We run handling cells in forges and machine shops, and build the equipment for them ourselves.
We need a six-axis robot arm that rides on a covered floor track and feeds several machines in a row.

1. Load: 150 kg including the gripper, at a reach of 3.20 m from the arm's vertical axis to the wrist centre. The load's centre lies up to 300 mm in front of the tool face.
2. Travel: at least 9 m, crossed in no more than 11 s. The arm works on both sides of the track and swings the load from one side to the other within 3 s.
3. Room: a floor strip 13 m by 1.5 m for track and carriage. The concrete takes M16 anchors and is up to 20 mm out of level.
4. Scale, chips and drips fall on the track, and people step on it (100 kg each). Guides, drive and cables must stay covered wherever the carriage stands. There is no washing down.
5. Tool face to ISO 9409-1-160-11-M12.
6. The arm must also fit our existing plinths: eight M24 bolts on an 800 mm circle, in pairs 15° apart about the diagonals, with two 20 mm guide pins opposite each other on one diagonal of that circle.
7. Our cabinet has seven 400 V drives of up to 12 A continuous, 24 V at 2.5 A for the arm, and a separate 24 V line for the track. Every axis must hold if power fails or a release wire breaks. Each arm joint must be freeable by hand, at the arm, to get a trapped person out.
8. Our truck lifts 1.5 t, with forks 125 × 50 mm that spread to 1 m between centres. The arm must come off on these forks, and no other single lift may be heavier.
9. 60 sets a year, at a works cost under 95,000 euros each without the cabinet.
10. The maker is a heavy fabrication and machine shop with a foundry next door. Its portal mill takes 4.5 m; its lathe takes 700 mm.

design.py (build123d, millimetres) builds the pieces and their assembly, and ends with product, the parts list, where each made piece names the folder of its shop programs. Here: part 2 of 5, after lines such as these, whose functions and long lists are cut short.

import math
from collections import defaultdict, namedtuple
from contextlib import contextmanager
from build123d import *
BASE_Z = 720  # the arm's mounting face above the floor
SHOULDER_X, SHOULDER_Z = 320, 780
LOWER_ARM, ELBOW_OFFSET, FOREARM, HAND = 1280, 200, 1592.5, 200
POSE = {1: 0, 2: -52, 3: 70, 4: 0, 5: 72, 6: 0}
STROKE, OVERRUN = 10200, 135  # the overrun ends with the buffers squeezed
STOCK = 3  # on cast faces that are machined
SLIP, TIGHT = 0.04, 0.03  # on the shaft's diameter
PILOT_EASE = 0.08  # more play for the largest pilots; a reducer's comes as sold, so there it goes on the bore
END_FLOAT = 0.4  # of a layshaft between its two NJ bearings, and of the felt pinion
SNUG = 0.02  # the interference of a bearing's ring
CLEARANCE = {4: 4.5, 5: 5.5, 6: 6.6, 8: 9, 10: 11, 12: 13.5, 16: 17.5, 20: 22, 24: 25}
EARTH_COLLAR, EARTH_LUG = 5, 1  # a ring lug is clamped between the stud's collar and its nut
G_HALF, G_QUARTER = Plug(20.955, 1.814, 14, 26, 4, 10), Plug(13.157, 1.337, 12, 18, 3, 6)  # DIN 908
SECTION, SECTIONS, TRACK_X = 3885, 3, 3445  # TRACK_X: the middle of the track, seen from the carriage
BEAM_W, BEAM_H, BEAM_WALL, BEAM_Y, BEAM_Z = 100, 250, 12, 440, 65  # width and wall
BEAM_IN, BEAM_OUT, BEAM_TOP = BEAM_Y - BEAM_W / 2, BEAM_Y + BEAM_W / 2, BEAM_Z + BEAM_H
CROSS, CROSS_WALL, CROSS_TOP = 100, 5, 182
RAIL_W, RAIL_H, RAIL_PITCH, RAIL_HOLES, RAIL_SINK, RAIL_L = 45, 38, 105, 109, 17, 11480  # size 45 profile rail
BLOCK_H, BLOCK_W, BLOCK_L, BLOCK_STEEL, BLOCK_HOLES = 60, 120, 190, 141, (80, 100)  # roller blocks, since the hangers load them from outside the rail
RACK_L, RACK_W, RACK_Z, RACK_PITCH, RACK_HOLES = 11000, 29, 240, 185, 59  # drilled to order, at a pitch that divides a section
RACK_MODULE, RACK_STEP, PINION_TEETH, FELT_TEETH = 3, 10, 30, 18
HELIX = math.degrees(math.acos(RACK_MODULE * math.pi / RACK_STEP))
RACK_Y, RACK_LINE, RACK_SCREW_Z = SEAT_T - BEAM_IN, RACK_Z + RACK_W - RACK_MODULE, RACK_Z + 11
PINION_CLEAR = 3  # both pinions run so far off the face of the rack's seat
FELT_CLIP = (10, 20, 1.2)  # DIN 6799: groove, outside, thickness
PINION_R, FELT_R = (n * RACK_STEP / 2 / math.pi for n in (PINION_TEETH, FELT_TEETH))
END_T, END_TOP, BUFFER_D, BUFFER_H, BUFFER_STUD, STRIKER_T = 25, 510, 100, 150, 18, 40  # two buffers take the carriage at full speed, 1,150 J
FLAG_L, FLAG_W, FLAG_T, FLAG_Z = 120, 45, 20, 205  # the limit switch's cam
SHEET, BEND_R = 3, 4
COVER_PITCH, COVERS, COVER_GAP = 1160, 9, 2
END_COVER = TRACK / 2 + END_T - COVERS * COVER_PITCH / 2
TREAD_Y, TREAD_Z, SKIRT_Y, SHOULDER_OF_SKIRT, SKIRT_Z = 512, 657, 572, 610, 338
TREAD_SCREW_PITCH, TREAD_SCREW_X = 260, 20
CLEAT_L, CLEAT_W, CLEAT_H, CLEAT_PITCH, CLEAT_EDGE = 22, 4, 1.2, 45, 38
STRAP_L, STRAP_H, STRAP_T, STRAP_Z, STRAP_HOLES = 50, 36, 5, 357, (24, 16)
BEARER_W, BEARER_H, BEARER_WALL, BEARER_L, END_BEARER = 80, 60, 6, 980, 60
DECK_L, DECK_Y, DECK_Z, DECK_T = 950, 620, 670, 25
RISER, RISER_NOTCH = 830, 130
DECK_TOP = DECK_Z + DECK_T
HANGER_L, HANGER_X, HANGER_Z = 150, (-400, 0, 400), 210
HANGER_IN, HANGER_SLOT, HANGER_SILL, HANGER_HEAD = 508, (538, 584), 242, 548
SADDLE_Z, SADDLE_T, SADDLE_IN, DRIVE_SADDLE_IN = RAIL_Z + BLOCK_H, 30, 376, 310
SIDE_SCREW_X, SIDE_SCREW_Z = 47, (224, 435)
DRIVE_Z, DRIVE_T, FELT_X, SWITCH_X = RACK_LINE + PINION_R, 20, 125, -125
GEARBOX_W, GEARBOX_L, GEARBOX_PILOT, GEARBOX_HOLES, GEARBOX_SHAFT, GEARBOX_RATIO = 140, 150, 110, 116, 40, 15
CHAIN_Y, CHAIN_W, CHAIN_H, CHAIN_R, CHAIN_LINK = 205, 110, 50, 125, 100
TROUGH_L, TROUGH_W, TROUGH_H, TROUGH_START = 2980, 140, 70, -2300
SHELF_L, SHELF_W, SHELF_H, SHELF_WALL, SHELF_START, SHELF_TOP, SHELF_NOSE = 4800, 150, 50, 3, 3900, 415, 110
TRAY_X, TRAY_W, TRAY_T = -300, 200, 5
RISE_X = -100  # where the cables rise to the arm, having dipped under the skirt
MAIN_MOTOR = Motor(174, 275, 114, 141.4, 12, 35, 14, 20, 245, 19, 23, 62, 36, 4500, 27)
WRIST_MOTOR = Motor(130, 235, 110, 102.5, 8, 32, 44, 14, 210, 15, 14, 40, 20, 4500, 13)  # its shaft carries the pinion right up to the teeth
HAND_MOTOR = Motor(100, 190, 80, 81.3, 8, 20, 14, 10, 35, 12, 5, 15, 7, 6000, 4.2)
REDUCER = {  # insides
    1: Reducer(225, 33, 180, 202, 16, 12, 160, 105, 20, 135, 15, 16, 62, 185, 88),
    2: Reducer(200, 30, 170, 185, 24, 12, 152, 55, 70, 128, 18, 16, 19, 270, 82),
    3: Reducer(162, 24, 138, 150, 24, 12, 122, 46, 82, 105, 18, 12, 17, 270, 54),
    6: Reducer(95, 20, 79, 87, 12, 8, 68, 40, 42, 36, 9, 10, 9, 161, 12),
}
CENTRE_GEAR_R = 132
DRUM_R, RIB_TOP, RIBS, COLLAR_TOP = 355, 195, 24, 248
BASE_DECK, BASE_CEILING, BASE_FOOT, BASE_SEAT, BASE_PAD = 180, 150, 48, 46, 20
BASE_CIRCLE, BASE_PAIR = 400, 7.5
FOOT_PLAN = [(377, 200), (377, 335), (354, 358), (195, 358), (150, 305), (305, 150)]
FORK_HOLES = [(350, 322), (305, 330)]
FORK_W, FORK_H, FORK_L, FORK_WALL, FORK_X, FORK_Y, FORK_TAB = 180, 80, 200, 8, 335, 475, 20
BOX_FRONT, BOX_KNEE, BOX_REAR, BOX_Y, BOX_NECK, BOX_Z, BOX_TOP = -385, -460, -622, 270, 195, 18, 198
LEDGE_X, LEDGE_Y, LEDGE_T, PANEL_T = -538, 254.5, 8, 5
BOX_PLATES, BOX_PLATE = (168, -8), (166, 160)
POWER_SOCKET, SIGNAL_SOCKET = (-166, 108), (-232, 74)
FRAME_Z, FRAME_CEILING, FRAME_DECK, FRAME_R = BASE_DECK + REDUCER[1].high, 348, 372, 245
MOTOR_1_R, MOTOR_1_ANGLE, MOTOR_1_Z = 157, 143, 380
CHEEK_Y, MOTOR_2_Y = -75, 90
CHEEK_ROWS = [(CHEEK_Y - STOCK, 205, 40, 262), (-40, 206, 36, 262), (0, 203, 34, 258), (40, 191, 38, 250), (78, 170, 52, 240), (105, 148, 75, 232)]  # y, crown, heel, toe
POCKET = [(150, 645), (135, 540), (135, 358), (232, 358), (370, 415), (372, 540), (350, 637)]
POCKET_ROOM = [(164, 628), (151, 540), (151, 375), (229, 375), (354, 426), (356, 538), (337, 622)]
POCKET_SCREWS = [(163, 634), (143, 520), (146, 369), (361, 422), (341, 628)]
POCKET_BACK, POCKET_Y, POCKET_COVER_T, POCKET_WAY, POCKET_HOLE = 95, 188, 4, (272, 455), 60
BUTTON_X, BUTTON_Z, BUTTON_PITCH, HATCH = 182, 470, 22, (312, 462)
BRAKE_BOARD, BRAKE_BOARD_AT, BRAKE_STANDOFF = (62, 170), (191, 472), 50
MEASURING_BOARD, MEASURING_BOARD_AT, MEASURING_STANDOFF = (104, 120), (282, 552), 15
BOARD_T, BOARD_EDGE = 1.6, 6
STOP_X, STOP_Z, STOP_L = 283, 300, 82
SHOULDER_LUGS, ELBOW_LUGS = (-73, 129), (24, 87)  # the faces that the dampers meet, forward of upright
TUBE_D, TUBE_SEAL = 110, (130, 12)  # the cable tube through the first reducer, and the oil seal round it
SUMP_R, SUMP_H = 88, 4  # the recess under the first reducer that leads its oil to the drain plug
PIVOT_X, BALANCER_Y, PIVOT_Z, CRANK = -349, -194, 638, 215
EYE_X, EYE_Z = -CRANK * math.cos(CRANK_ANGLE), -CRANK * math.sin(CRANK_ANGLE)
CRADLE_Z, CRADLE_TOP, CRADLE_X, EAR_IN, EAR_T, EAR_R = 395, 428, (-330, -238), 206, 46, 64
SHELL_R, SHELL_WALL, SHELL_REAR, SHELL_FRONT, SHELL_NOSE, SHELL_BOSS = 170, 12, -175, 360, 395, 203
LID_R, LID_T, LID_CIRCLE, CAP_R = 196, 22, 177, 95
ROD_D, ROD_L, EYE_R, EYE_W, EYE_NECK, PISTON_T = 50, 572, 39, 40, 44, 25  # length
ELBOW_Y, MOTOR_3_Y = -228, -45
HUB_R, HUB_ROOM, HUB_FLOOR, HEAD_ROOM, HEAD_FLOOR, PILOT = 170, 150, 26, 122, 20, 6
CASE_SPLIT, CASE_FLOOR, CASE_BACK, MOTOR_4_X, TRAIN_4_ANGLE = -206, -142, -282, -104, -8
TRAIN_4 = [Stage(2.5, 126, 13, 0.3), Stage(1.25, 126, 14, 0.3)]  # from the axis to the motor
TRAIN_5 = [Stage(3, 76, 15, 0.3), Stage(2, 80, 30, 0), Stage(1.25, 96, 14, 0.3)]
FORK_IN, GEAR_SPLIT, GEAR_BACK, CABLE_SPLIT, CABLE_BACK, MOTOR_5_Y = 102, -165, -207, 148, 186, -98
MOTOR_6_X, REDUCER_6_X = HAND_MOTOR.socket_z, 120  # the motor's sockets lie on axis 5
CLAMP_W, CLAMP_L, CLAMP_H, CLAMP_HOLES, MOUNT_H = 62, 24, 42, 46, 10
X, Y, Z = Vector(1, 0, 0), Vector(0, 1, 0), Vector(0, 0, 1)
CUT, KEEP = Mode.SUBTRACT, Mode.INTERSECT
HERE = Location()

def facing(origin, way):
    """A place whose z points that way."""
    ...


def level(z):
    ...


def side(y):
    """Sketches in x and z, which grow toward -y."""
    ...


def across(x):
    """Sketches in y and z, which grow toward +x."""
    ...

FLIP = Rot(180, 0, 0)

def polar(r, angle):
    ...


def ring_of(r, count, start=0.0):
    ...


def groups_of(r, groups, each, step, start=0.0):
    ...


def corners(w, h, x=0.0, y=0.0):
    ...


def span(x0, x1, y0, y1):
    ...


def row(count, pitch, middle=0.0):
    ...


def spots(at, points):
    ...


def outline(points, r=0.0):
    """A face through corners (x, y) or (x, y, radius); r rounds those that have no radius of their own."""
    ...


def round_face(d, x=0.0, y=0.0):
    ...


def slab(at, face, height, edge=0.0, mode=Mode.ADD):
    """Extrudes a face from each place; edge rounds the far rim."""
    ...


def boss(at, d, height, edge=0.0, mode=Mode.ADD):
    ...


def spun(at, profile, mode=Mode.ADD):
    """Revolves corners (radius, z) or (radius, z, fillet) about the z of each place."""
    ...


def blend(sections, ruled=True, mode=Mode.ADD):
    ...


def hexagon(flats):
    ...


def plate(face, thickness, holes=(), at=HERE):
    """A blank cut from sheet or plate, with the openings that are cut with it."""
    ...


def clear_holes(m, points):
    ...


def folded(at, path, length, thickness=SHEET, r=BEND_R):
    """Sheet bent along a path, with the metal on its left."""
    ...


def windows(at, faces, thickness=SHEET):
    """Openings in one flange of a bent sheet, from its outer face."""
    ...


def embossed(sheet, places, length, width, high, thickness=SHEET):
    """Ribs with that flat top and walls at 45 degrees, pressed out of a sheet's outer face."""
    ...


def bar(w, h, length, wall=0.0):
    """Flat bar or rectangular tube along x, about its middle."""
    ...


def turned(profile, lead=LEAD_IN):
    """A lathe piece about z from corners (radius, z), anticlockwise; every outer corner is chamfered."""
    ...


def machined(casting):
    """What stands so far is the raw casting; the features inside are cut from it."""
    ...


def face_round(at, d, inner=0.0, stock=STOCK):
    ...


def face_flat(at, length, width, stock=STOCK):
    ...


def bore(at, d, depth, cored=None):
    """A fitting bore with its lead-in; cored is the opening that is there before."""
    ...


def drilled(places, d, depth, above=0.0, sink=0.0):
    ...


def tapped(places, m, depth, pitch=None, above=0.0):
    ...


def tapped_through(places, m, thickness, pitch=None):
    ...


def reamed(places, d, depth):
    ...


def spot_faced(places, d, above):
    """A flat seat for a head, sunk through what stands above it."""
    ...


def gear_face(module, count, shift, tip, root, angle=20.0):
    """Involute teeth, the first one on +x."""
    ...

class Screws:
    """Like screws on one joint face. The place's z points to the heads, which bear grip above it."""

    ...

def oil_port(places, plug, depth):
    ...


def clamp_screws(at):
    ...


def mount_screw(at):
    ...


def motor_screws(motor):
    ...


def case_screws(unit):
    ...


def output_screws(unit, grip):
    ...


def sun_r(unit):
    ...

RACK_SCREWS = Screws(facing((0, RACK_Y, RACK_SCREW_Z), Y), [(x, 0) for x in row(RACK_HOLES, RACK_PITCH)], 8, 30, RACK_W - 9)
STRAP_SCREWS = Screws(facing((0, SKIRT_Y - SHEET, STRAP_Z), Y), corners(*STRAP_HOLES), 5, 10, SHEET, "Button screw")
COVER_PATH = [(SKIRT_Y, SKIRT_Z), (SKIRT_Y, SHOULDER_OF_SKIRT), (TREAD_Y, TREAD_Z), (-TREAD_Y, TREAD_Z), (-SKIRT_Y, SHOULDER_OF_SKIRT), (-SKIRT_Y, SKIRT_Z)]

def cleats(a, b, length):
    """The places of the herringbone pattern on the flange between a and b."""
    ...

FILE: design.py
def tread(length, screws, straps):
    """A cover of that length from x = 0, with the x of its holes on the tread and in the skirts."""
    holes = [(x, y) for x in screws for y in row(4, TREAD_SCREW_PITCH)]
    pattern = [at for a, b in zip(COVER_PATH, COVER_PATH[1:]) for at in cleats(Vector(length / 2, *a), Vector(length / 2, *b), length)]
    with BuildPart() as cover:
        folded(across(COVER_GAP / 2), COVER_PATH, length - COVER_GAP)
        windows(level(TREAD_Z), clear_holes(6, holes))
        for way in (1, -1):
            windows(facing((0, way * SKIRT_Y, STRAP_Z), Y * way), clear_holes(5, [(x, z) for x in straps for z in row(2, STRAP_HOLES[1])]))
        embossed(cover, [at for at in pattern if min(math.dist(tuple(at.position), (*p, TREAD_Z)) for p in holes) > CLEAT_L + CLEAT_W], CLEAT_L, CLEAT_W, CLEAT_H)
    return cover.part


def make_tread_cover():
    return tread(COVER_PITCH, (TREAD_SCREW_X, COVER_PITCH - TREAD_SCREW_X), (STRAP_HOLES[0] / 2, COVER_PITCH - STRAP_HOLES[0] / 2))


def make_end_cover():
    return tread(END_COVER, (TREAD_SCREW_X, *row(2, 2 * TREAD_SCREW_X, END_COVER - END_T - END_BEARER)), (STRAP_HOLES[0] / 2,))


def make_seam_strap():
    with BuildPart() as strap:
        plate(outline(corners(STRAP_L, STRAP_H), 3), STRAP_T)
        tapped_through(spots(level(STRAP_T), STRAP_SCREWS.points), STRAP_SCREWS.m, STRAP_T)
    return strap.part


def rail_section(play=0.0):
    w, waist = RAIL_W / 2 + play, RAIL_W / 2 - 6 + play
    half = [(w, -play), (w, 16), (waist, 21), (waist, 26), (w, 30), (w, RAIL_H - 2 + play), (w - 2, RAIL_H + play)]
    return outline(half + [(-y, z) for y, z in half[::-1]])


def make_rail():
    """A matched, butt-jointed run."""
    with BuildPart() as rail:
        slab(across(-RAIL_L / 2), rail_section(), RAIL_L)
        with Locations((0, 0, RAIL_H)), GridLocations(RAIL_PITCH, 1, RAIL_HOLES, 1):
            CounterBoreHole(7, 10, RAIL_SINK, RAIL_H)
    return rail.part


def make_guide_block():
    with BuildPart() as block:
        slab(level(BLOCK_H), outline(corners(BLOCK_STEEL, BLOCK_W)), -22)
        slab(level(10), outline(corners(BLOCK_L, 86), 3), BLOCK_H - 13)
        slab(across(-BLOCK_L / 2), rail_section(0.05), BLOCK_L, mode=CUT)
        boss(spots(level(BLOCK_H), corners(*BLOCK_HOLES)), 12, -22, mode=CUT)
    return block.part


def make_rack():
    """Butted lengths of helical rack; a gap lies at every step from the middle."""
    slope, lean = math.tan(math.radians(20)) / math.cos(math.radians(HELIX)), RACK_W * math.tan(math.radians(HELIX))
    gap = [(way * (RACK_STEP / 4 + z * slope), RACK_LINE + z) for way, z in ((-1, RACK_MODULE), (-1, -1.25 * RACK_MODULE), (1, -1.25 * RACK_MODULE), (1, RACK_MODULE))]
    teeth = [(x + dx, z) for x in row(RACK_L // RACK_STEP - 1, RACK_STEP) for dx, z in gap]
    with BuildPart() as rack:
        with BuildSketch(Plane.XZ.offset(-RACK_Y)) as flank:
            add(Pos(-lean / 2, 0) * Face(Wire.make_polygon([(-RACK_L / 2, RACK_Z), (RACK_L / 2, RACK_Z), (RACK_L / 2, RACK_Z + RACK_W), *teeth[::-1], (-RACK_L / 2, RACK_Z + RACK_W)])))
        extrude(flank.sketch, math.hypot(lean, RACK_W), dir=Vector(lean, RACK_W, 0).normalized())
        spun(RACK_SCREWS.places(), [(0, 0), (4.5, 0), (4.5, RACK_SCREWS.grip), (7.5, RACK_SCREWS.grip), (7.5, RACK_W), (0, RACK_W)], CUT)
    return rack.part


def make_helical_pinion(count, bore_d):
    module, wide = RACK_STEP / math.pi, RACK_W
    r = module * count / 2
    twist = -math.degrees(wide * math.tan(math.radians(HELIX)) / r)
    angle = math.degrees(math.atan(math.tan(math.radians(20)) / math.cos(math.radians(HELIX))))
    with BuildPart() as pinion:
        teeth = level(-wide / 2) * Rot(0, 0, -twist / 2) * gear_face(module, count, 0, r + RACK_MODULE, r - 1.25 * RACK_MODULE, angle)
        blend([level(wide * t) * Rot(0, 0, twist * t) * teeth for t in (0, 1 / 3, 2 / 3, 1)])
        Hole(bore_d / 2)
    return pinion.part


# ---------------------------------------------------------------- cable chain
CHAIN_Z = CROSS_TOP + SHEET + CHAIN_H / 2
CHAIN_END = TRAY_X - TRAY_W / 2 - 40  # the moving end
CHAIN_START = TRACK_X + CHAIN_END  # the fixed end, at mid-stroke
CHAIN_BEND = CHAIN_END - (STROKE / 2 + OVERRUN - TRACK_X) / 2
INLET_X, INLET_Z = TROUGH_START + 2 * TROUGH_L - 60, CROSS_TOP + 35
INLET_SOCKETS = {"power": (CHAIN_Y - 36, 32), "track": (CHAIN_Y + 8, 22), "signal": (CHAIN_Y + 42, 16)}  # y, hole
INLET_SCREWS = Screws(Pos(INLET_X - 30, CHAIN_Y, CROSS_TOP + SHEET), [(0, y) for y in row(2, 90)], 5, 16, SHEET, "Button screw")
CHAIN_SCREWS = Screws(Pos(CHAIN_START + 15, CHAIN_Y, CROSS_TOP + SHEET), [(0, y) for y in row(2, 90)], 5, 16, SHEET, "Button screw")
TROUGH_TIE = Pos(CHAIN_START + 60, CHAIN_Y, CROSS_TOP + SHEET) * Rot(0, 0, 90)
TROUGH_TIE_SCREW = Screws(TROUGH_TIE, [(0, 0)], 5, 16, 3, "Button screw")
TROUGH_NUTS = [at * FLIP for screws in (INLET_SCREWS, CHAIN_SCREWS, TROUGH_TIE_SCREW) for at in screws.places(z=-SHEET)]
BED_EARTH = Pos(CHAIN_START + 230, CHAIN_Y + 52, CROSS_TOP + SHEET)


def inlet(name):
    return across(INLET_X) * Pos(INLET_SOCKETS[name][0], INLET_Z)


def make_trough():
    with BuildPart() as trough:
        folded(across(0), [(-TROUGH_W / 2, TROUGH_H), (-TROUGH_W / 2, 0), (TROUGH_W / 2, 0), (TROUGH_W / 2, TROUGH_H)], TROUGH_L)
        windows(level(SHEET), clear_holes(5, [(at.position.X - TROUGH_START - TROUGH_L, at.position.Y - CHAIN_Y) for at in TROUGH_NUTS]))
    return trough.part


def make_chain_shelf():
    """The chain's upper run glides on it beyond the fixed end, so that it never spans more than 3 m."""
    with BuildPart() as shelf:
        bar(SHELF_W, SHELF_H, SHELF_L, SHELF_WALL)
    return shelf.part


def make_shelf_nose():
    """The ramp that leads the chain onto its shelf."""
    with BuildPart() as nose:
        plate(outline([(0, 0), (-20, 0, 60), (-SHELF_NOSE, -35, 8), (-SHELF_NOSE, -SHELF_H, 4), (0, -SHELF_H)]), SHELF_W, at=side(SHELF_W / 2))
    return nose.part


def make_earth_stud():
    with BuildPart() as stud:
        boss(HERE, 14, EARTH_COLLAR)
        boss(HERE, 6, EARTH_COLLAR + 12, edge=0.5)
    return stud.part


def make_inlet_bracket():
    floor = CROSS_TOP + SHEET
    with BuildPart() as bracket:
        folded(side(CHAIN_Y + 60), [(INLET_X - 45, floor), (INLET_X, floor), (INLET_X, floor + 75)], 120)
        windows(level(floor + SHEET), clear_holes(5, [tuple(p.position)[:2] for p in INLET_SCREWS.places()]))
        windows(across(INLET_X), [round_face(d + 0.4, y, INLET_Z) for y, d in INLET_SOCKETS.values()])
    return bracket.part


def make_round_socket(d, behind=16):
    """A panel socket with its collar on z = 0."""
    with BuildPart() as socket:
        spun(HERE, [(0, -behind), (d / 2, -behind), (d / 2, 0), (d / 2 + 4, 0), (d / 2 + 4, 4), (d / 2, 4), (d / 2, 18), (d / 2 - 2, 18), (d / 2 - 2, 8), (0, 8)])
    return socket.part


def make_socket_nut(d):
    with BuildPart() as nut:
        slab(HERE, hexagon(d + 5), 4)
        Hole(d / 2)
    return nut.part


def make_energy_chain():
    def band(high):
        r0, r1, low, top = CHAIN_R - high / 2, CHAIN_R + high / 2, CHAIN_Z, CHAIN_Z + 2 * CHAIN_R
        return outline([(CHAIN_START, low - high / 2), (CHAIN_START, low + high / 2), (CHAIN_BEND - r0, low + high / 2, r0), (CHAIN_BEND - r0, top - high / 2, r0),
                        (CHAIN_END, top - high / 2), (CHAIN_END, top + high / 2), (CHAIN_BEND - r1, top + high / 2, r1), (CHAIN_BEND - r1, low - high / 2, r1)])
    with BuildPart() as chain:
        slab(side(CHAIN_Y + CHAIN_W / 2), band(CHAIN_H), CHAIN_W)
        slab(side(CHAIN_Y + CHAIN_W / 2 - 10), band(CHAIN_H - 8), CHAIN_W - 20, mode=CUT)
        for end, z in ((CHAIN_START, CHAIN_Z), (CHAIN_END, CHAIN_Z + 2 * CHAIN_R)):
            gaps = [Pos(end - CHAIN_LINK * (k + 1), CHAIN_Y, z - CHAIN_H / 2) for k in range(int((end - CHAIN_BEND) // CHAIN_LINK))]
            slab(gaps, outline(corners(CHAIN_LINK - 35, CHAIN_W - 20)), CHAIN_H, mode=CUT)
        slab(CHAIN_SCREWS.at, outline(corners(30, CHAIN_W)), SHEET)
        boss(CHAIN_SCREWS.places(), CLEARANCE[5], SHEET, mode=CUT)
    return chain.part


# ================================================================ carriage; saddles and hangers of the far side
INNER_LEG, OUTER_LEG = (HANGER_IN + HANGER_SLOT[0]) / 2, (HANGER_HEAD + DECK_Y) / 2 + 8
BLOCK_SCREWS = Screws(level(SADDLE_Z), [p for x in HANGER_X for p in corners(*BLOCK_HOLES, x, BEAM_Y)], 12, 45, SADDLE_T)
LEG_SCREWS = Screws(level(SADDLE_Z), [(x, INNER_LEG) for x in row(3, 55)], 16, 55, SADDLE_T)
DECK_SCREWS = Screws(level(DECK_Z), [(x, OUTER_LEG) for x in row(4, 30)], 12, 30, DECK_T - 13)
SIDE_SCREWS = Screws(facing((0, DECK_Y, 0), Y), [(x, -z) for x in row(2, 2 * SIDE_SCREW_X) for z in SIDE_SCREW_Z], 6, 12, SHEET, "Button screw")
EDGE_SCREWS = Screws(SIDE_SCREWS.at, [(x, -DECK_Z - DECK_T / 2) for x in row(2, 2 * SIDE_SCREW_X)], 6, 12, SHEET, "Button screw")
TRIM_HOLES = [(INNER_LEG, 290), (560, 226), *(((HANGER_SLOT[1] + DECK_Y) / 2, z) for z in (270, 440)), (592, 650)]
RISER_SCREWS = Screws(level(DECK_TOP), ring_of(385, 4), 16, 30, BASE_Z - DECK_TOP - 17)
BASE_BOLTS = Screws(HERE, groups_of(BASE_CIRCLE, 4, 2, 2 * BASE_PAIR, 45), 24, 100, BASE_SEAT + 4, "Hexagon bolt")
GUIDE_PINS = ring_of(BASE_CIRCLE, 2, 45)
DRIVE_SCREWS = Screws(level(SADDLE_Z), [(x, DRIVE_SADDLE_IN + DRIVE_T / 2) for x in (-140, -95, 95, 140)], 12, 55, SADDLE_T)
GEARBOX_SCREWS = Screws(HERE, corners(GEARBOX_HOLES, GEARBOX_HOLES), 10, 30, 14)
TRAY_SCREWS = Screws(Pos(TRAY_X, -345, SADDLE_Z + SADDLE_T), corners(130, 36), 8, 16, TRAY_T)
TURN = Rot(0, 0, 180)
BOTH_SIDES = (HERE, TURN)
HANGERS = [turn * Pos(x, 0, 0) for turn in BOTH_SIDES for x in HANGER_X]
ARM_BASE = Pos(0, 0, BASE_Z) * Rot(0, 0, 90)
GEARBOX = facing((0, -DRIVE_SADDLE_IN, DRIVE_Z), Y)
FELT = facing((FELT_X, -DRIVE_SADDLE_IN, RACK_LINE + FELT_R), Y)
SWITCH = facing((SWITCH_X, -DRIVE_SADDLE_IN, FLAG_Z), Y)
SWITCH_TIP, SWITCH_L = FLAG_W - BEAM_IN + DRIVE_SADDLE_IN + 3, 60
HANGER_TIES = [(593, 400), (593, 600)]
RISER_TIES = [TURN * facing((HANGER_L / 2, y, z), X) for y, z in HANGER_TIES]
TRAY_TIES = [Pos(TRAY_X, y, SADDLE_Z + SADDLE_T + TRAY_T) for y in (40, -300)]
TOW_SCREWS = Screws(Pos(CHAIN_END - 10, CHAIN_Y - CHAIN_W / 2 - 22, SADDLE_Z + SADDLE_T + TRAY_T), [(x, 0) for x in row(2, 40)], 5, 12, 6, "Button screw")


def trim_screws(way):
    return Screws(facing((way * HANGER_L / 2, 0, 0), X * way), [(y, way * z) for y, z in TRIM_HOLES], 5, 10, SHEET, "Button screw")


def make_hanger():
    """Reaches from the deck round the skirt to the saddle."""
    inner, outer = HANGER_SLOT
    shape = [(HANGER_IN, HANGER_Z, 4), (DECK_Y, HANGER_Z, 4), (DECK_Y, DECK_Z + STOCK), (HANGER_HEAD, DECK_Z + STOCK), (HANGER_HEAD, 652), (outer, 622, 10),
             (outer, HANGER_SILL, 10), (inner, HANGER_SILL, 10), (inner, SADDLE_Z + STOCK), (HANGER_IN, SADDLE_Z + STOCK)]
    with BuildPart() as hanger:
        plate(outline(shape), HANGER_L, at=across(-HANGER_L / 2))
        face_flat(Pos(0, OUTER_LEG - 8, DECK_Z), HANGER_L + 30, 80)
        face_flat(Pos(0, INNER_LEG - 4, SADDLE_Z), HANGER_L + 30, 44)
        for screws in (LEG_SCREWS, DECK_SCREWS, SIDE_SCREWS, trim_screws(1), trim_screws(-1)):
            screws.tap()
        for y, z in HANGER_TIES:
            mount_screw(facing((HANGER_L / 2, y, z), X)).tap()
    return hanger.part


def saddle(shape):
    plate(outline(shape, 5), SADDLE_T, at=level(SADDLE_Z))
    BLOCK_SCREWS.drill()
    for x in HANGER_X:
        LEG_SCREWS.drill(Pos(x, 0, 0))


def make_far_saddle():
    with BuildPart() as piece:
        saddle(span(-DECK_L / 2, DECK_L / 2, SADDLE_IN, HANGER_SLOT[0] + 4))
    return piece.part


def make_drive_saddle():
    out = HANGER_SLOT[0] + 4
    with BuildPart() as piece:
        cable_way = [(24 - TRAY_X, out), (24 - TRAY_X, 440), (-50 - TRAY_X, 440), (-50 - TRAY_X, out)]
        saddle([(-DECK_L / 2, DRIVE_SADDLE_IN - 5), (DECK_L / 2, DRIVE_SADDLE_IN - 5), (DECK_L / 2, out), *cable_way, (-DECK_L / 2, out)])
        DRIVE_SCREWS.drill()
        TRAY_SCREWS.tap(TURN)
    return piece.part


def make_drive_plate():
    """Its top edge is milled to set the mesh."""
    with BuildPart() as piece:
        plate(outline([(-165, 188, 10), (165, 188, 40), (165, SADDLE_Z + STOCK), (-165, SADDLE_Z + STOCK)]), DRIVE_T, [round_face(GEARBOX_PILOT - 2 * STOCK, 0, DRIVE_Z)], side(-DRIVE_SADDLE_IN))
        face_flat(Pos(0, -DRIVE_SADDLE_IN - DRIVE_T / 2, SADDLE_Z), 360, 40)
        DRIVE_SCREWS.tap(TURN)
        bore(GEARBOX, GEARBOX_PILOT, DRIVE_T + 0.5)
        GEARBOX_SCREWS.tap(GEARBOX, DRIVE_T)
        tapped_through([FELT], 16, DRIVE_T)
        tapped_through([SWITCH], 12, DRIVE_T, pitch=1)
    return piece.part


def make_gearbox_housing():
    with BuildPart() as housing:
        slab(HERE, outline(corners(GEARBOX_W, GEARBOX_W), 10), GEARBOX_SCREWS.grip)
        boss(HERE, GEARBOX_W - 4, GEARBOX_L)
        slab(level(GEARBOX_L), outline(corners(MAIN_MOTOR.w, MAIN_MOTOR.w), 12), -24)
        boss(HERE, GEARBOX_PILOT - SLIP, -DRIVE_T, edge=1)
        boss(level(GEARBOX_L), MAIN_MOTOR.pilot, -20, mode=CUT)
        spun(HERE, [(0, -DRIVE_T), (25, -DRIVE_T), (25, 40), (55, 40), (55, 100), (16, 100), (16, GEARBOX_L), (0, GEARBOX_L)], CUT)
        boss(GEARBOX_SCREWS.places(), CLEARANCE[10], GEARBOX_SCREWS.grip, mode=CUT)
        boss(motor_screws(MAIN_MOTOR).places(level(GEARBOX_L)), MAIN_MOTOR.m, -24, mode=CUT)
    return housing.part


def make_gearbox_output():
    end = RACK_Y + PINION_CLEAR + DRIVE_SADDLE_IN
    with BuildPart() as shaft:
        spun(HERE, [(0, end), (GEARBOX_SHAFT / 2, end), (GEARBOX_SHAFT / 2, end + RACK_W), (25 - SLIP, end + RACK_W), (25 - SLIP, 40), (54, 40), (54, 99.9), (13, 99.9), (13, 70), (0, 70)])
    return shaft.part


def make_lubricator():
    """An oil cartridge whose hollow stem is the felt pinion's axle."""
    end = RACK_Y + PINION_CLEAR + DRIVE_SADDLE_IN
    groove, _, thick = FELT_CLIP
    with BuildPart() as piece:
        spun(HERE, [(0, end - 4), (6 - SLIP, end - 4), (6 - SLIP, end + RACK_W), (8, end + RACK_W), (8, 0), (14, 0), (14, 14), (36, 30, 5), (36, 120, 8), (0, 120)])
        spun(level(end - END_FLOAT), span(groove / 2, 8, -thick - SLIP, 0), CUT)
    return piece.part


def make_felt_clip():
    groove, outside, thick = FELT_CLIP
    with BuildPart() as clip:
        spun(HERE, span(groove / 2, outside / 2, 0, thick))
        slab(HERE, outline(span(0, outside, -0.42 * groove, 0.42 * groove)), thick, mode=CUT)
    return clip.part


def make_limit_switch():
    with BuildPart() as switch:
        boss(level(SWITCH_TIP), 12, SWITCH_L)
        slab(HERE, hexagon(17), 4)
    return switch.part


def make_cable_tray():
    floor = SADDLE_Z + SADDLE_T
    with BuildPart() as tray:
        folded(side(CHAIN_Y - CHAIN_W / 2 - 5), [(CHAIN_END - 60, floor), (TRAY_X + TRAY_W / 2, floor), (TRAY_X + TRAY_W / 2, floor + 30)], CHAIN_Y - CHAIN_W / 2 + 370, TRAY_T, 5)
        windows(level(floor + TRAY_T), clear_holes(8, [tuple(p.position)[:2] for p in TRAY_SCREWS.places()]), TRAY_T)
        tapped_through(TRAY_TIES, 5, TRAY_T)
        TOW_SCREWS.tap(through=TRAY_T)
    return tray.part


def make_chain_bracket():
    """The chain's moving end: two cheeks on the last link, and a slotted bar that the cables are tied to."""
    floor, top, half = SADDLE_Z + SADDLE_T + TRAY_T, CHAIN_Z + 2 * CHAIN_R + CHAIN_H / 2 + 0.2, CHAIN_W / 2 + 0.2
    shape = [(-half - 34, floor), (-half, floor), (-half, top), (half, top), (half, top - CHAIN_H), (half + 6, top - CHAIN_H), (half + 6, top + 8, 4), (-half - 8, top + 8, 4),
             (-half - 8, floor + TOW_SCREWS.grip, 3), (-half - 34, floor + TOW_SCREWS.grip)]
    with BuildPart() as bracket:
        slab(across(CHAIN_END - 40) * Pos(CHAIN_Y, 0), outline(shape), 60)
        boss(TOW_SCREWS.places(), CLEARANCE[TOW_SCREWS.m], TOW_SCREWS.grip, mode=CUT)
        slab([Pos(CHAIN_END + 10, y, top) for y in row(2, 24, CHAIN_Y)], outline(corners(10, 4)), 8, mode=CUT)
    return bracket.part


def make_deck():
    with BuildPart() as deck:
        cable_way = [(RISE_X - 24, -DECK_Y), (RISE_X - 24, 70 - DECK_Y, 12), (RISE_X + 24, 70 - DECK_Y, 12), (RISE_X + 24, -DECK_Y)]
        plate(outline([(-DECK_L / 2, -DECK_Y), *cable_way, (DECK_L / 2, -DECK_Y), (DECK_L / 2, DECK_Y), (-DECK_L / 2, DECK_Y)]), DECK_T, at=level(DECK_Z))
        for at in HANGERS:
            DECK_SCREWS.drill(at, sunk=DECK_T - DECK_SCREWS.grip)
            EDGE_SCREWS.tap(at)
        RISER_SCREWS.tap(through=DECK_T)
        BASE_BOLTS.tap(level(DECK_TOP), DECK_T)
    return deck.part


def make_riser():
    a, b, c = RISER / 2, RISER / 2 - RISER_NOTCH, RISER / 2 - 40
    quarter = [Vector(a, b), Vector(c, b), Vector(c, c), Vector(b, c), Vector(b, a)]
    with BuildPart() as riser:
        plate(outline([tuple(p.rotate(Axis.Z, 90 * k))[:2] for k in range(4) for p in quarter], 8), BASE_Z - DECK_TOP, [round_face(560)], level(DECK_TOP))
        drilled(BASE_BOLTS.places(ARM_BASE), CLEARANCE[24], BASE_Z - DECK_TOP + 1)
        reamed(spots(ARM_BASE, GUIDE_PINS), 20, BASE_Z - DECK_TOP + 1)
        RISER_SCREWS.drill(sunk=BASE_Z - DECK_TOP - RISER_SCREWS.grip)
    return riser.part


def make_side_sheet():
    with BuildPart() as sheet:
        holes = [(x + dx, z) for dx in HANGER_X for x, z in SIDE_SCREWS.points + EDGE_SCREWS.points]
        plate(outline(span(-DECK_L / 2 - SHEET, DECK_L / 2 + SHEET, -DECK_TOP, -HANGER_Z), 3), SHEET, clear_holes(6, holes), SIDE_SCREWS.at)
    return sheet.part


def make_end_trim():
    inner, outer = HANGER_SLOT
    shape = [(HANGER_IN, HANGER_Z), (DECK_Y, HANGER_Z), (DECK_Y, DECK_TOP), (530, DECK_TOP), (530, 662), (outer, 620), (outer, HANGER_SILL), (inner, HANGER_SILL), (inner, 305), (HANGER_IN, 305)]
    with BuildPart() as trim:
        plate(outline(shape, 2), SHEET, clear_holes(5, TRIM_HOLES), across(0))
    return trim.part


# ================================================================ the arm's frames, in the pose
LINK_1 = ARM_BASE * Rot(0, 0, POSE[1])
SHOULDER = Pos(SHOULDER_X, 0, SHOULDER_Z)
LINK_2 = LINK_1 * SHOULDER * Rot(0, POSE[2], 0)
LINK_3 = LINK_2 * level(LOWER_ARM) * Rot(0, POSE[3], 0) * level(ELBOW_OFFSET)  # on axis 4, above axis 3
LINK_4 = LINK_3 * Rot(POSE[4], 0, 0)
WRIST = LINK_4 * Pos(FOREARM, 0, 0)
LINK_5 = WRIST * Rot(0, POSE[5], 0)
LINK_6 = LINK_5 * Rot(POSE[6], 0, 0)
ELBOW = level(-ELBOW_OFFSET)
PIVOT = Pos(PIVOT_X, BALANCER_Y, PIVOT_Z)
PULL = (SHOULDER * Rot(0, POSE[2], 0) * Pos(EYE_X, BALANCER_Y, EYE_Z)).position - PIVOT.position
BALANCER = LINK_1 * PIVOT * Rot(0, -math.degrees(math.atan2(PULL.Z, PULL.X)), 0) * across(0)  # z along the rod, x along the trunnions
PISTON_Z = PULL.length - EYE_NECK - ROD_L
SPRING_L = round(SHELL_FRONT - PISTON_Z, 2)

# Where the drive units sit, each in the frame of the casting that carries it
REDUCER_AT = {1: facing((0, 0, FRAME_Z), -Z), 2: SHOULDER * side(CHEEK_Y), 3: ELBOW * side(ELBOW_Y), 6: across(REDUCER_6_X)}
OUTPUT_AT = {1: REDUCER_AT[1], 2: side(CHEEK_Y), 3: level(LOWER_ARM) * side(ELBOW_Y), 6: REDUCER_AT[6]}
OUTPUT_SCREWS = {n: output_screws(REDUCER[n], grip) for n, grip in {1: BASE_DECK - BASE_CEILING - 2, 2: HUB_FLOOR, 3: HEAD_FLOOR, 6: 18}.items()}
TRAIN_4_AT = Rot(TRAIN_4_ANGLE, 0, 0) * facing((0, 0, 0), -X)  # x toward the motor, z toward the cover
TRAIN_5_AT = side(0) * TURN


def centres(train):
    """How far each shaft of a gear train stands from the axis."""
    out = [0.0]
    for stage in train:
        out.append(out[-1] + stage.module * (stage.wheel + stage.pinion) / 2)
    return out


MOTOR_AT = {
    1: Rot(0, 0, MOTOR_1_ANGLE) * Pos(MOTOR_1_R, 0, MOTOR_1_Z) * Rot(0, 0, -90),
    2: SHOULDER * facing((0, MOTOR_2_Y, 0), Y) * TURN,
    3: ELBOW * facing((0, MOTOR_3_Y, 0), Y),
    4: Rot(TRAIN_4_ANGLE, 0, 0) * facing((MOTOR_4_X, centres(TRAIN_4)[-1], 0), X) * Rot(0, 0, -90 - TRAIN_4_ANGLE),
    5: facing((-centres(TRAIN_5)[-1], MOTOR_5_Y, 0), Y) * TURN,
    6: facing((MOTOR_6_X, 0, 0), -X),
}
MOTOR = {1: MAIN_MOTOR, 2: MAIN_MOTOR, 3: MAIN_MOTOR, 4: WRIST_MOTOR, 5: WRIST_MOTOR, 6: HAND_MOTOR, 7: MAIN_MOTOR}
INPUT_GEAR = {n: (gap - REDUCER[n].back - 1, sun_r(REDUCER[n])) for n, gap in ((2, MOTOR_2_Y - CHEEK_Y), (3, MOTOR_3_Y - ELBOW_Y), (6, REDUCER_6_X - MOTOR_6_X))}  # reach, radius
INPUT_GEAR |= {1: (MOTOR_1_Z - FRAME_Z - REDUCER[1].back - 22, MOTOR_1_R - CENTRE_GEAR_R - 0.3), 7: (78, 12.7)}


def motor_seat(n, depth):
    bore(MOTOR_AT[n], MOTOR[n].pilot, depth)
    motor_screws(MOTOR[n]).tap(MOTOR_AT[n])


def reducer_seat(n, face_d):
    unit = REDUCER[n]
    face_round(REDUCER_AT[n], face_d, 2 * (unit.body - STOCK))
    bore(REDUCER_AT[n], 2 * unit.body + PILOT_EASE * (n < 4), 22)
    case_screws(unit).tap(REDUCER_AT[n])


def reducer_room(n, floor, floor_r, wall_at):
    """The cored room behind a reducer: stock at its pilot, free behind it, and open toward the motor."""
    unit, hole = REDUCER[n], MOTOR[n].pilot / 2 - STOCK
    throat = [(hole - 14, -floor), (hole - 14, 17 - wall_at), (hole, 17 - wall_at, 3)] if MOTOR[n] is MAIN_MOTOR else [(hole, -floor)]
    spun(REDUCER_AT[n], [(0, 10), (unit.body - STOCK, 10), (unit.body - STOCK, -17), (unit.body + 1.5, -21), (unit.body + 1.5, -unit.back - 6), (floor_r, -floor, 6),
                         *throat, (hole, -wall_at - 10), (0, -wall_at - 10)], CUT)


# ================================================================ base
QUARTERS = [(1, 1), (-1, 1), (-1, -1), (1, -1)]
FORK_SCREWS = Screws(level(BASE_FOOT), [(a * x, b * y) for a, b in QUARTERS for x, y in FORK_HOLES], 16, 45, FORK_TAB)
BOX_SCREWS = Screws(facing((BOX_FRONT, 0, 105), -X), corners(200, 110), 8, 16, SHEET)
BOX_LID_SCREWS = Screws(level(BOX_TOP), [(x, y) for x in (BOX_REAR + 30, BOX_KNEE - 25) for y in row(2, 2 * LEDGE_Y)], 6, 12, SHEET, "Button screw")
BOX_BACK = facing((BOX_REAR, 0, 0), -X) * Rot(0, 0, 180)  # x to the arm's right, y up
BLANK_SCREWS = Screws(HERE, corners(BOX_PLATE[0] - 16, BOX_PLATE[1] - 16), 5, 10, 2, "Button screw")
BLANKS = [BOX_BACK * Pos(-y, (BOX_Z + BOX_TOP) / 2) for y in BOX_PLATES]
POWER_AT, SIGNAL_AT = (BOX_BACK * Pos(-y, z) for y, z in (POWER_SOCKET, SIGNAL_SOCKET))
POWER_SCREWS = Screws(POWER_AT, corners(32, 110), 4, 8, 4, "Button screw")
BOX_EARTH = Pos(-520, -40, BOX_Z)
BASE_CLAMP = facing((-215, 0, 110), -Z) * Rot(0, 0, 90)
DRAIN_PLUG = facing((*polar(SUMP_R - 8, 215), BASE_CEILING + 2), -Z)  # of the first reducer, reached through the connector box

def make_base():
    with BuildPart() as base:
        spun(HERE, [(0, BASE_PAD), (DRUM_R, BASE_PAD), (DRUM_R - 3, 128, 10), (318, 138, 12), (268, RIB_TOP - 3, 10), (238, RIB_TOP, 3), (237, 208, 4), (228, 216, 6), (224, COLLAR_TOP), (0, COLLAR_TOP)])
        ribs = [Rot(0, 0, 360 / RIBS * k) * side(15) for k in range(RIBS) if abs(k - RIBS / 2) > 1]
        slab(ribs, outline([(245, 130), (328, 130), (310, RIB_TOP + 1, 8), (245, RIB_TOP + 1)]), 30)
        for a, b in QUARTERS:  # feet, each on a pad and between two webs
            slab(level(BASE_PAD + 1), outline([(a * x, b * y) for x, y in FOOT_PLAN], 14), BASE_FOOT - BASE_PAD - 1, edge=4)
        for turn in (Rot(0, 0, 45 + 90 * k) for k in range(4)):
            slab(turn * level(-STOCK), outline(corners(70, 174, BASE_CIRCLE - 3), 34), BASE_PAD + 2 * STOCK)
            slab([turn * side(y + 10) for y in row(2, 216)], outline([(320, 30), (398, 30), (392, 92, 12), (340, 126, 8), (320, 126)]), 20)
        slab(across(-240), outline(span(-125, 125, BASE_PAD + 2, RIB_TOP + 3), 14), BOX_FRONT + 240)  # neck to the connector box
        slab(level(RIB_TOP), outline(span(-320, -250, -25, 25), 8), 65, edge=5)  # the block that the stop pin meets
        spun(HERE, [(0, 0), (DRUM_R - 16, 0), (DRUM_R - 18, 114, 10), (305, 122, 12), (255, BASE_CEILING + 14, 10), (200, BASE_CEILING, 10), (TUBE_SEAL[0] / 2 - STOCK, BASE_CEILING), (TUBE_SEAL[0] / 2 - STOCK, BASE_DECK + STOCK), (157, BASE_DECK + STOCK),
                    (157, BASE_DECK + PILOT), (214, BASE_DECK + PILOT, 6), (214, 260), (0, 260)], CUT)
        slab(across(-300), outline(span(-80, 80, 45, 135), 25), -100, mode=CUT)
        slab(across(-248), outline(span(-108, 108, 38, 178), 12), -112, mode=CUT)
        slab(BASE_CLAMP, outline(corners(CLAMP_W + 8, CLAMP_L + 8), 8), -50)
        with machined(base):
            for k in range(4):
                face_round(Rot(0, 0, 45 + 90 * k) * facing((BASE_CIRCLE - 3, 0, 0), -Z), 180)
            bore(level(BASE_DECK + PILOT), 2 * REDUCER[1].out + PILOT_EASE, PILOT, cored=TUBE_SEAL[0] - 2 * STOCK)
            bore(level(BASE_DECK), 2 * SUMP_R, SUMP_H, cored=TUBE_SEAL[0] - 2 * STOCK)
            bore(level(BASE_DECK - SUMP_H), TUBE_SEAL[0], TUBE_SEAL[1] + 1)
            oil_port([DRAIN_PLUG], G_QUARTER, BASE_DECK - BASE_CEILING - SUMP_H)
            spot_faced(BASE_BOLTS.places(z=BASE_SEAT), 46, STOCK)
            OUTPUT_SCREWS[1].drill(OUTPUT_AT[1], sunk=3)
            drilled([p * FLIP for p in BASE_BOLTS.places()], CLEARANCE[24], BASE_FOOT + 1)
            reamed([p * FLIP for p in spots(HERE, GUIDE_PINS)], 20, 28)
            FORK_SCREWS.tap(through=BASE_FOOT - BASE_PAD)
            BOX_SCREWS.tap()
            clamp_screws(BASE_CLAMP).tap()
    return base.part


def make_fork_pocket():
    with BuildPart() as pocket:
        bar(FORK_W, FORK_H, FORK_L, FORK_WALL)
    return pocket.part


def make_fork_tab():
    with BuildPart() as tab:
        shape = [(278, 300), (385, 300), (FORK_X + 80, 385), (FORK_X + 80, FORK_Y + 60), (FORK_X - 80, FORK_Y + 60), (FORK_X - 80, 385), (278, 355)]
        plate(outline(shape, 8), FORK_TAB, at=level(-FORK_TAB / 2))
        drilled(spots(level(FORK_TAB / 2), FORK_HOLES), CLEARANCE[FORK_SCREWS.m], FORK_TAB + 1)
    return tab.part


def box_plan(grow=0.0):
    half = [(BOX_FRONT, BOX_NECK + grow), (BOX_KNEE, BOX_Y + grow), (BOX_REAR - grow, BOX_Y + grow)]
    return half + [(x, -y) for x, y in half[::-1]]


def make_box_wall():
    with BuildPart() as wall:
        path = box_plan()
        folded(level(BOX_Z), [(BOX_REAR + PANEL_T, -BOX_Y), *path[4:], *path[:2], (BOX_REAR + PANEL_T, BOX_Y)], BOX_TOP - BOX_Z)
        windows(across(BOX_FRONT), [outline(span(-80, 80, 45, 135), 25), *clear_holes(8, [tuple(p.position)[1:] for p in BOX_SCREWS.places()])])
    return wall.part


def make_box_panel():
    with BuildPart() as panel:
        openings = [outline(corners(BOX_PLATE[0] - 36, BOX_PLATE[1] - 36, -y, (BOX_Z + BOX_TOP) / 2), 10) for y in BOX_PLATES]
        openings += [outline(corners(37, 92, -POWER_SOCKET[0], POWER_SOCKET[1]), 2), round_face(22.4, -SIGNAL_SOCKET[0], SIGNAL_SOCKET[1])]
        plate(outline(span(-BOX_Y, BOX_Y, BOX_Z, BOX_TOP)), PANEL_T, openings, BOX_BACK * level(-PANEL_T))
        for at in BLANKS:
            BLANK_SCREWS.tap(at, PANEL_T)
        POWER_SCREWS.tap(through=PANEL_T)
    return panel.part


def floor_opening(grow=0.0):
    """For the track's cables"""
    return outline(span(BOX_REAR + 8 - grow, BOX_REAR + 71 + grow, -RISE_X - 61 - grow, -RISE_X + 31 + grow), 15 + grow)


def make_edge_guard():
    with BuildPart() as guard:
        slab(level(BOX_Z - SHEET - 1), floor_opening(1.5), SHEET + 2)
        slab(level(BOX_Z - SHEET), floor_opening(3) - floor_opening(), SHEET, mode=CUT)
        slab(level(BOX_Z - SHEET - 1), floor_opening(-1), SHEET + 2, mode=CUT)
    return guard.part


def make_box_floor():
    with BuildPart() as floor:
        plate(outline(box_plan(), 2), SHEET, [floor_opening()], level(BOX_Z - SHEET))
    return floor.part


def make_box_ledge():
    with BuildPart() as ledge:
        bar(2 * (BOX_Y - SHEET - LEDGE_Y), LEDGE_T, 135)
        tapped_through([Pos(x - LEDGE_X, 0, LEDGE_T / 2) for x, y in BOX_LID_SCREWS.points if y > 0], 6, LEDGE_T)
    return ledge.part


def make_box_lid():
    with BuildPart() as lid:
        plate(outline(box_plan(8), 6), SHEET, clear_holes(6, BOX_LID_SCREWS.points), level(BOX_TOP))
    return lid.part


def make_blanking_plate():
    with BuildPart() as piece:
        plate(outline(corners(*BOX_PLATE), 8), BLANK_SCREWS.grip, clear_holes(5, BLANK_SCREWS.points))
    return piece.part


def make_power_socket():
    """A 32-position insert with loop-through terminals, in its bulkhead housing, capped and latched."""
    with BuildPart() as socket:
        slab(HERE, outline(corners(45, 122), 5), POWER_SCREWS.grip)
        slab(HERE, outline(corners(43, 96), 6), 30, edge=4)
        boss([across(-27) * Pos(y, 16) for y in row(2, 60)], 10, 54)
        slab(HERE, outline(corners(36, 90), 2), -60)
        boss(spots(HERE, POWER_SCREWS.points), CLEARANCE[4], POWER_SCREWS.grip, mode=CUT)
    return socket.part


# ================================================================ turning frame
def in_pocket(y, x=0.0, z=0.0):
    """A place in the board pocket, looking out of it: its x runs backward, its y up."""
    return facing((x, y, z), Y) * TURN


def board_holes(size):
    return corners(size[0] - 2 * BOARD_EDGE, size[1] - 2 * BOARD_EDGE)


CRADLE_SCREWS = Screws(Pos(sum(CRADLE_X) / 2, BALANCER_Y, CRADLE_Z), [(x, y) for x in row(2, 48) for y in row(4, 50)], 16, 45, CRADLE_TOP - CRADLE_Z - 12)
POCKET_COVER_SCREWS = Screws(in_pocket(POCKET_Y), [(-x, z) for x, z in POCKET_SCREWS], 6, 12, POCKET_COVER_T, "Button screw")
HATCH_SCREWS = Screws(in_pocket(POCKET_Y + POCKET_COVER_T, *HATCH), [(x, 0) for x in row(2, 64)], 4, 8, 2, "Button screw")
GUARD_SCREWS = Screws(in_pocket(POCKET_Y + POCKET_COVER_T, BUTTON_X, BUTTON_Z), [(-24, y) for y in row(2, 110)], 4, 8, 4, "Button screw")
BRAKE_BOARD_SEATS = spots(in_pocket(POCKET_BACK, *BRAKE_BOARD_AT), board_holes(BRAKE_BOARD))
TUBE_SCREWS = Screws(level(FRAME_DECK), ring_of(64, 2, 53), 5, 10, 4, "Button screw")
STOP_AT = facing((STOP_X, 0, STOP_Z), -Z)
STOP_SCREW = Screws(STOP_AT * level(-30), [(0, 0)], 16, 120, 96)
STAY_SCREWS = Screws(Pos(150, -205, FRAME_DECK), [(x, 0) for x in row(2, 50)], 8, 16, 6)
STAY_CLAMP = facing((150, -420, 515), Y)
FRAME_CLAMPS = [side(72) * Pos(165, z) * Rot(0, 0, -90) for z in (532, 417)]  # on the tunnel's wall
LOOP_TIE = facing((118, 172, 515), Y)
FRAME_PLUGS = [SHOULDER * facing((x, MOTOR_2_Y + 4, z), Y) for x, z in ((-28, 106), (105, -30))]
SKIRT_PLUG = facing((0, FRAME_R + 2, 322), Y)
FILL_PLUG = Pos(-185, -5, FRAME_DECK - 2)  # the first reducer is filled here until its centre gear dips


def cheek_section(y, crown, heel, toe):
    def on(angle):
        x, z = polar(crown, angle)
        return Vector(SHOULDER_X + x, y, SHOULDER_Z + z)
    foot, front, knee = Vector(heel, y, 350), Vector(toe - 20, y, 350), Vector(toe + 70, y, 432)
    return Wire([Edge.make_three_point_arc(on(-40), on(70), on(176)), Edge.make_bezier(on(176), Vector(on(176).X - 20, y, 480), foot), Edge.make_line(foot, front), Edge.make_bezier(front, knee, on(-40))])


def radial(angle):
    """A side sketch's frame turned so that its y points that far forward of upright."""
    return Rot(0, 0, -angle)


def make_frame():
    rim = [(-338, -42), (-338, -350), (-170, -350), (-50, -275), (240, -236), (325, -60), (325, 40), (-180, 60)]
    keel = [(-232, -30), (-200, -128), (-122, -200), (-40, -232), (145, -184), (228, -50), (228, 35), (-150, 50)]
    with BuildPart() as frame:
        spun(HERE, [(0, FRAME_Z - STOCK), (FRAME_R, FRAME_Z - STOCK), (FRAME_R, 345, 10), (228, FRAME_DECK, 6), (0, FRAME_DECK)])
        blend([level(290) * outline(keel, 20), level(352) * outline(rim, 20), level(FRAME_DECK) * outline(rim, 20)])  # the tray that carries the cradle
        slab(level(360), outline(span(CRADLE_X[0] - 4, CRADLE_X[1] + 2, -336, -52), 16), CRADLE_Z + STOCK - 360)
        slab(MOTOR_AT[1] * level(STOCK), outline(corners(182, 182), 16), -38)
        blend([cheek_section(*r) for r in CHEEK_ROWS], ruled=False)
        web = [(352, 225, -225), (432, 322, -200), (560, 428, -150), (612, 505, -132)]  # z, x, how far it stands out
        blend([level(z) * outline(span(x - 22, x + 8, y, -50), 6) for z, x, y in web])
        for angle, way in zip(SHOULDER_LUGS, (-1, 1)):
            slab(SHOULDER * side(-20) * radial(angle), outline([(0, 190), (0, 268, 5), (way * 28, 268, 12), (way * 120, 150)]), 52)
            slab(SHOULDER * side(-60) * radial(angle), outline([(0, 226), (0, 268), (way * 28, 268), (way * 58, 226)], 5), 78, edge=3)
        slab(side(-72), outline([(62, 380), (150, 380), (150, 830), (66, 852, 6)], 0), -46, edge=12)  # rib under the rear lug
        slab(side(15), outline([(250, 950), (390, 950), (365, 1014, 12), (285, 1014, 12)]), 70)  # lifting lug
        slab(side(38), outline([(108, 770), (150, 770), (170, 870), (128, 870)], 8), 45)  # pad for the calibration mark
        slab(side(20), outline(POCKET, 18), 20 - POCKET_Y - STOCK)
        slab(side(165), outline([(145, 360), (145, 600), (118, 560, 30), (25, 390, 14), (25, 360)]), 70)  # buttress behind the pocket
        boss([facing((x, 160, z), Y) for x, z in ((118, 515), (112, 402), (62, 398))], 32, 12, edge=4)
        spun(STOP_AT, [(0, STOCK), (32, STOCK), (38, -62), (56, -183), (0, -183)])
        boss(SKIRT_PLUG * level(STOCK), 40, -30)
        spun(SHOULDER * facing((0, MOTOR_2_Y + STOCK, 0), Y), [(0, 0), (128, 0, 4), (134, 20), (0, 20)], CUT)
        boss([p * level(STOCK) for p in FRAME_PLUGS], 32, -20)
        reducer_room(2, 133, 148, MOTOR_2_Y - CHEEK_Y)
        spun(HERE, [(0, 270), (REDUCER[1].body - STOCK, 270), (REDUCER[1].body - STOCK, 320, 4), (FRAME_R - 19, 320, 8), (FRAME_R - 23, FRAME_CEILING, 8),
                    (TUBE_D / 2 - STOCK, FRAME_CEILING), (TUBE_D / 2 - STOCK, 380), (0, 380)], CUT)
        boss(MOTOR_AT[1] * level(10), MAIN_MOTOR.pilot - 2 * STOCK, -68, mode=CUT)
        boss(level(FRAME_DECK), 150, 200, mode=CUT)
        slab(side(72), outline([(115, 385), (245, 385), (305, 445), (345, 540), (300, 568), (135, 590)], 16), 128, mode=CUT)  # the harness's tunnel, open to the rear and to the right
        slab(across(20), outline(span(-48, 66, 385, 560), 24), 120, mode=CUT)
        slab(side(58), outline([(140, 550), (340, 530), (380, 572), (365, 590), (270, 592), (195, 632), (140, 700)], 8), 94, mode=CUT)  # cores that keep the walls even
        slab(side(148), outline([(52, 380), (170, 380), (170, 535), (122, 535), (52, 405)], 8), 40, mode=CUT)
        slab(level(362), outline([(-318, -250), (-240, -250), (-240, -140), (-318, -140)], 16), -70, mode=CUT)
        slab(side(0), outline([(112, 385), (225, 385), (290, 450), (290, 510), (200, 560), (112, 560)], 22), 100, mode=CUT)
        slab(side(POCKET_BACK), outline(POCKET_ROOM, 16), -120, mode=CUT)
        boss(in_pocket(60, *POCKET_WAY), POCKET_HOLE, 50, mode=CUT)
        boss(BRAKE_BOARD_SEATS, 16, STOCK)
        slab(level(FRAME_DECK + 1), outline([(-222, -330), (-178, -330), (-85, -265), (-222, -170)], 14), -14, mode=CUT)
        boss(side(20) * Pos(325, 996), 20, 80, mode=CUT)
        with machined(frame):
            reducer_seat(1, 2 * FRAME_R + 6)
            bore(facing((0, 0, FRAME_CEILING), -Z), TUBE_D, FRAME_DECK - FRAME_CEILING + 1)
            face_round(STOP_AT, 68)
            bore(STOP_AT, 40, 30, cored=0)
            STOP_SCREW.tap()
            face_flat(MOTOR_AT[1], 190, 190)
            motor_seat(1, 10)
            face_flat(CRADLE_SCREWS.at, 112, 300)
            CRADLE_SCREWS.tap()
            reducer_seat(2, 416)
            face_flat(MOTOR_AT[2], 178, 178)
            motor_seat(2, 10)
            face_flat(in_pocket(POCKET_Y, 146, 364), 56, 44, stock=28)
            face_flat(in_pocket(POCKET_Y, 253, 501), 260, 310)
            spot_faced(BRAKE_BOARD_SEATS, 20, STOCK)
            oil_port(FRAME_PLUGS, G_HALF, 55)
            oil_port([SKIRT_PLUG], G_HALF, 68)
            oil_port([FILL_PLUG], G_HALF, FRAME_DECK - FRAME_CEILING + 2)
            for screws in (POCKET_COVER_SCREWS, TUBE_SCREWS, STAY_SCREWS, mount_screw(LOOP_TIE), *map(clamp_screws, FRAME_CLAMPS)):
                screws.tap()
            for size, at in ((BRAKE_BOARD, BRAKE_BOARD_AT), (MEASURING_BOARD, MEASURING_BOARD_AT)):
                tapped(spots(in_pocket(POCKET_BACK, *at), board_holes(size)), 4, 10)
    return frame.part


def make_stop_pin():
    with BuildPart() as pin:
        seat = STOP_SCREW.grip - 30
        turned([(0, -30), (20 - SLIP, -30), (20 - SLIP, 0.5), (28, 0.5), (28, 22), (21, 36), (21, STOP_L), (0, STOP_L)], 1)
        STOP_SCREW.drill(STOP_AT.inverse(), sunk=STOP_L - seat)
    return pin.part


def make_cable_tube():
    with BuildPart() as tube:
        turned([(TUBE_D / 2 - 5, BASE_CEILING - FRAME_DECK), (TUBE_D / 2 - SLIP, BASE_CEILING - FRAME_DECK), (TUBE_D / 2 - SLIP, 0), (71, 0), (71, TUBE_SCREWS.grip), (TUBE_D / 2 - 5, TUBE_SCREWS.grip)], 1.5)
        TUBE_SCREWS.drill(level(-FRAME_DECK))
    return tube.part


def make_harness_stay():
    x, y, z = STAY_CLAMP.position
    t = STAY_SCREWS.grip
    with BuildPart() as stay:
        folded(across(x - 38), [(y - t, z + 20), (y - t, FRAME_DECK + 70), (y + 65, FRAME_DECK), (-185, FRAME_DECK)], 76, t, 6)
        windows(level(FRAME_DECK + t), clear_holes(8, [tuple(p.position)[:2] for p in STAY_SCREWS.places()]), t)
        clamp_screws(STAY_CLAMP).tap(through=t)
    return stay.part


def make_pocket_cover():
    with BuildPart() as cover:
        openings = [outline(corners(20, 134, -BUTTON_X, BUTTON_Z), 9), outline(corners(48, 58, -HATCH[0], HATCH[1]), 4)]
        plate(outline([(-x, z) for x, z in POCKET], 18), POCKET_COVER_T, openings + clear_holes(6, POCKET_COVER_SCREWS.points), POCKET_COVER_SCREWS.at)
        HATCH_SCREWS.tap(through=POCKET_COVER_T)
        GUARD_SCREWS.tap(through=POCKET_COVER_T)
    return cover.part


def make_battery_hatch():
    with BuildPart() as hatch:
        half = [(28, -34), (28, -9), (39, -6), (39, 6), (28, 9), (28, 34)]
        plate(outline(half + [(-x, -y) for x, y in half], 2), HATCH_SCREWS.grip, clear_holes(4, HATCH_SCREWS.points))
    return hatch.part


def make_button_guard():
    with BuildPart() as guard:
        plate(outline(corners(62, 156, -10), 20), GUARD_SCREWS.grip, [outline(corners(26, 140), 12), *clear_holes(4, GUARD_SCREWS.points)])
    return guard.part


def make_button_strip():
    """Six sealed plungers. Each stands 0.4 off its brake release switch; the board's seats and the cover's face are cut in one set-up."""
    with BuildPart() as strip:
        slab(HERE, outline(corners(25, 139), 12), 1.5)
        buttons = [Pos(0, y) for y in row(6, BUTTON_PITCH)]
        boss(buttons, 15, 3.5, edge=1.5)
        boss(buttons, 7, POCKET_BACK + BRAKE_STANDOFF + BOARD_T + 5.4 - POCKET_Y - POCKET_COVER_T)
    return strip.part


def make_pocket_grommet():
    """Its lip closes round the harness, and keeps dust and water from the boards"""
    r = POCKET_HOLE / 2
    with BuildPart() as grommet:
        spun(HERE, [(9.5, 0), (r - 4, 0), (r - 4, -12), (r, -12), (r, 0), (r + 4, 0), (r + 4, 3), (9.5, 3)])
    return grommet.part


def make_battery():
    with BuildPart() as battery:
        slab(HERE, outline(corners(32, 52), 3), -17)
    return battery.part


def bare_board(size):
    with BuildPart() as board:
        slab(HERE, outline(corners(*size)), BOARD_T)
        boss(spots(HERE, board_holes(size)), 4.3, BOARD_T, mode=CUT)
    return board.part


def make_brake_board():
    return bare_board(BRAKE_BOARD)


def make_measuring_board():
    return bare_board(MEASURING_BOARD)


# ================================================================ balancer
EAR_AT = [PIVOT * facing((0, way * (EAR_IN + EAR_T), 0), Y * way) for way in (1, -1)]  # the ears' outer faces
EAR_SCREWS = Screws(side(BALANCER_Y - EAR_IN), [(-330, 555), (-283, 555), (-312, 505), (-265, 505)], 16, 50, EAR_T - 17)
EAR_DOWELS = spots(EAR_SCREWS.at, [(-345, 524), (-250, 472)])  # they carry the springs' pull
PIN_SCREW = Screws(HERE, [(0, 0)], 12, 30, 8, "Sunk screw")  # its hole takes the puller too
LID_SCREWS = Screws(level(SHELL_REAR) * FLIP, groups_of(LID_CIRCLE, 3, 3, 20), 12, 40, LID_T)
CAP_SCREWS = Screws(level(SHELL_REAR - LID_T) * FLIP, ring_of(CAP_R - 12, 4), 8, 20, 8)
GUIDE_SCREWS = Screws(level(SHELL_NOSE), ring_of(75, 4, 45), 8, 20, 6)
PIVOT_BEARING, EYE_BEARING = (40, 90, 23), (30, 62, 20)
EAR_SEAT = 36
GUIDE_RING, ROD_RELIEF = (309, 312, 15), 10  # the pulled piston centres itself, and its ring stands 2 off the cast bore


def ear_bores(at):
    bore(at, PIVOT_BEARING[1] - SNUG, EAR_SEAT, cored=66)
    bore(at * level(-EAR_SEAT), 72, EAR_T - EAR_SEAT + 1)
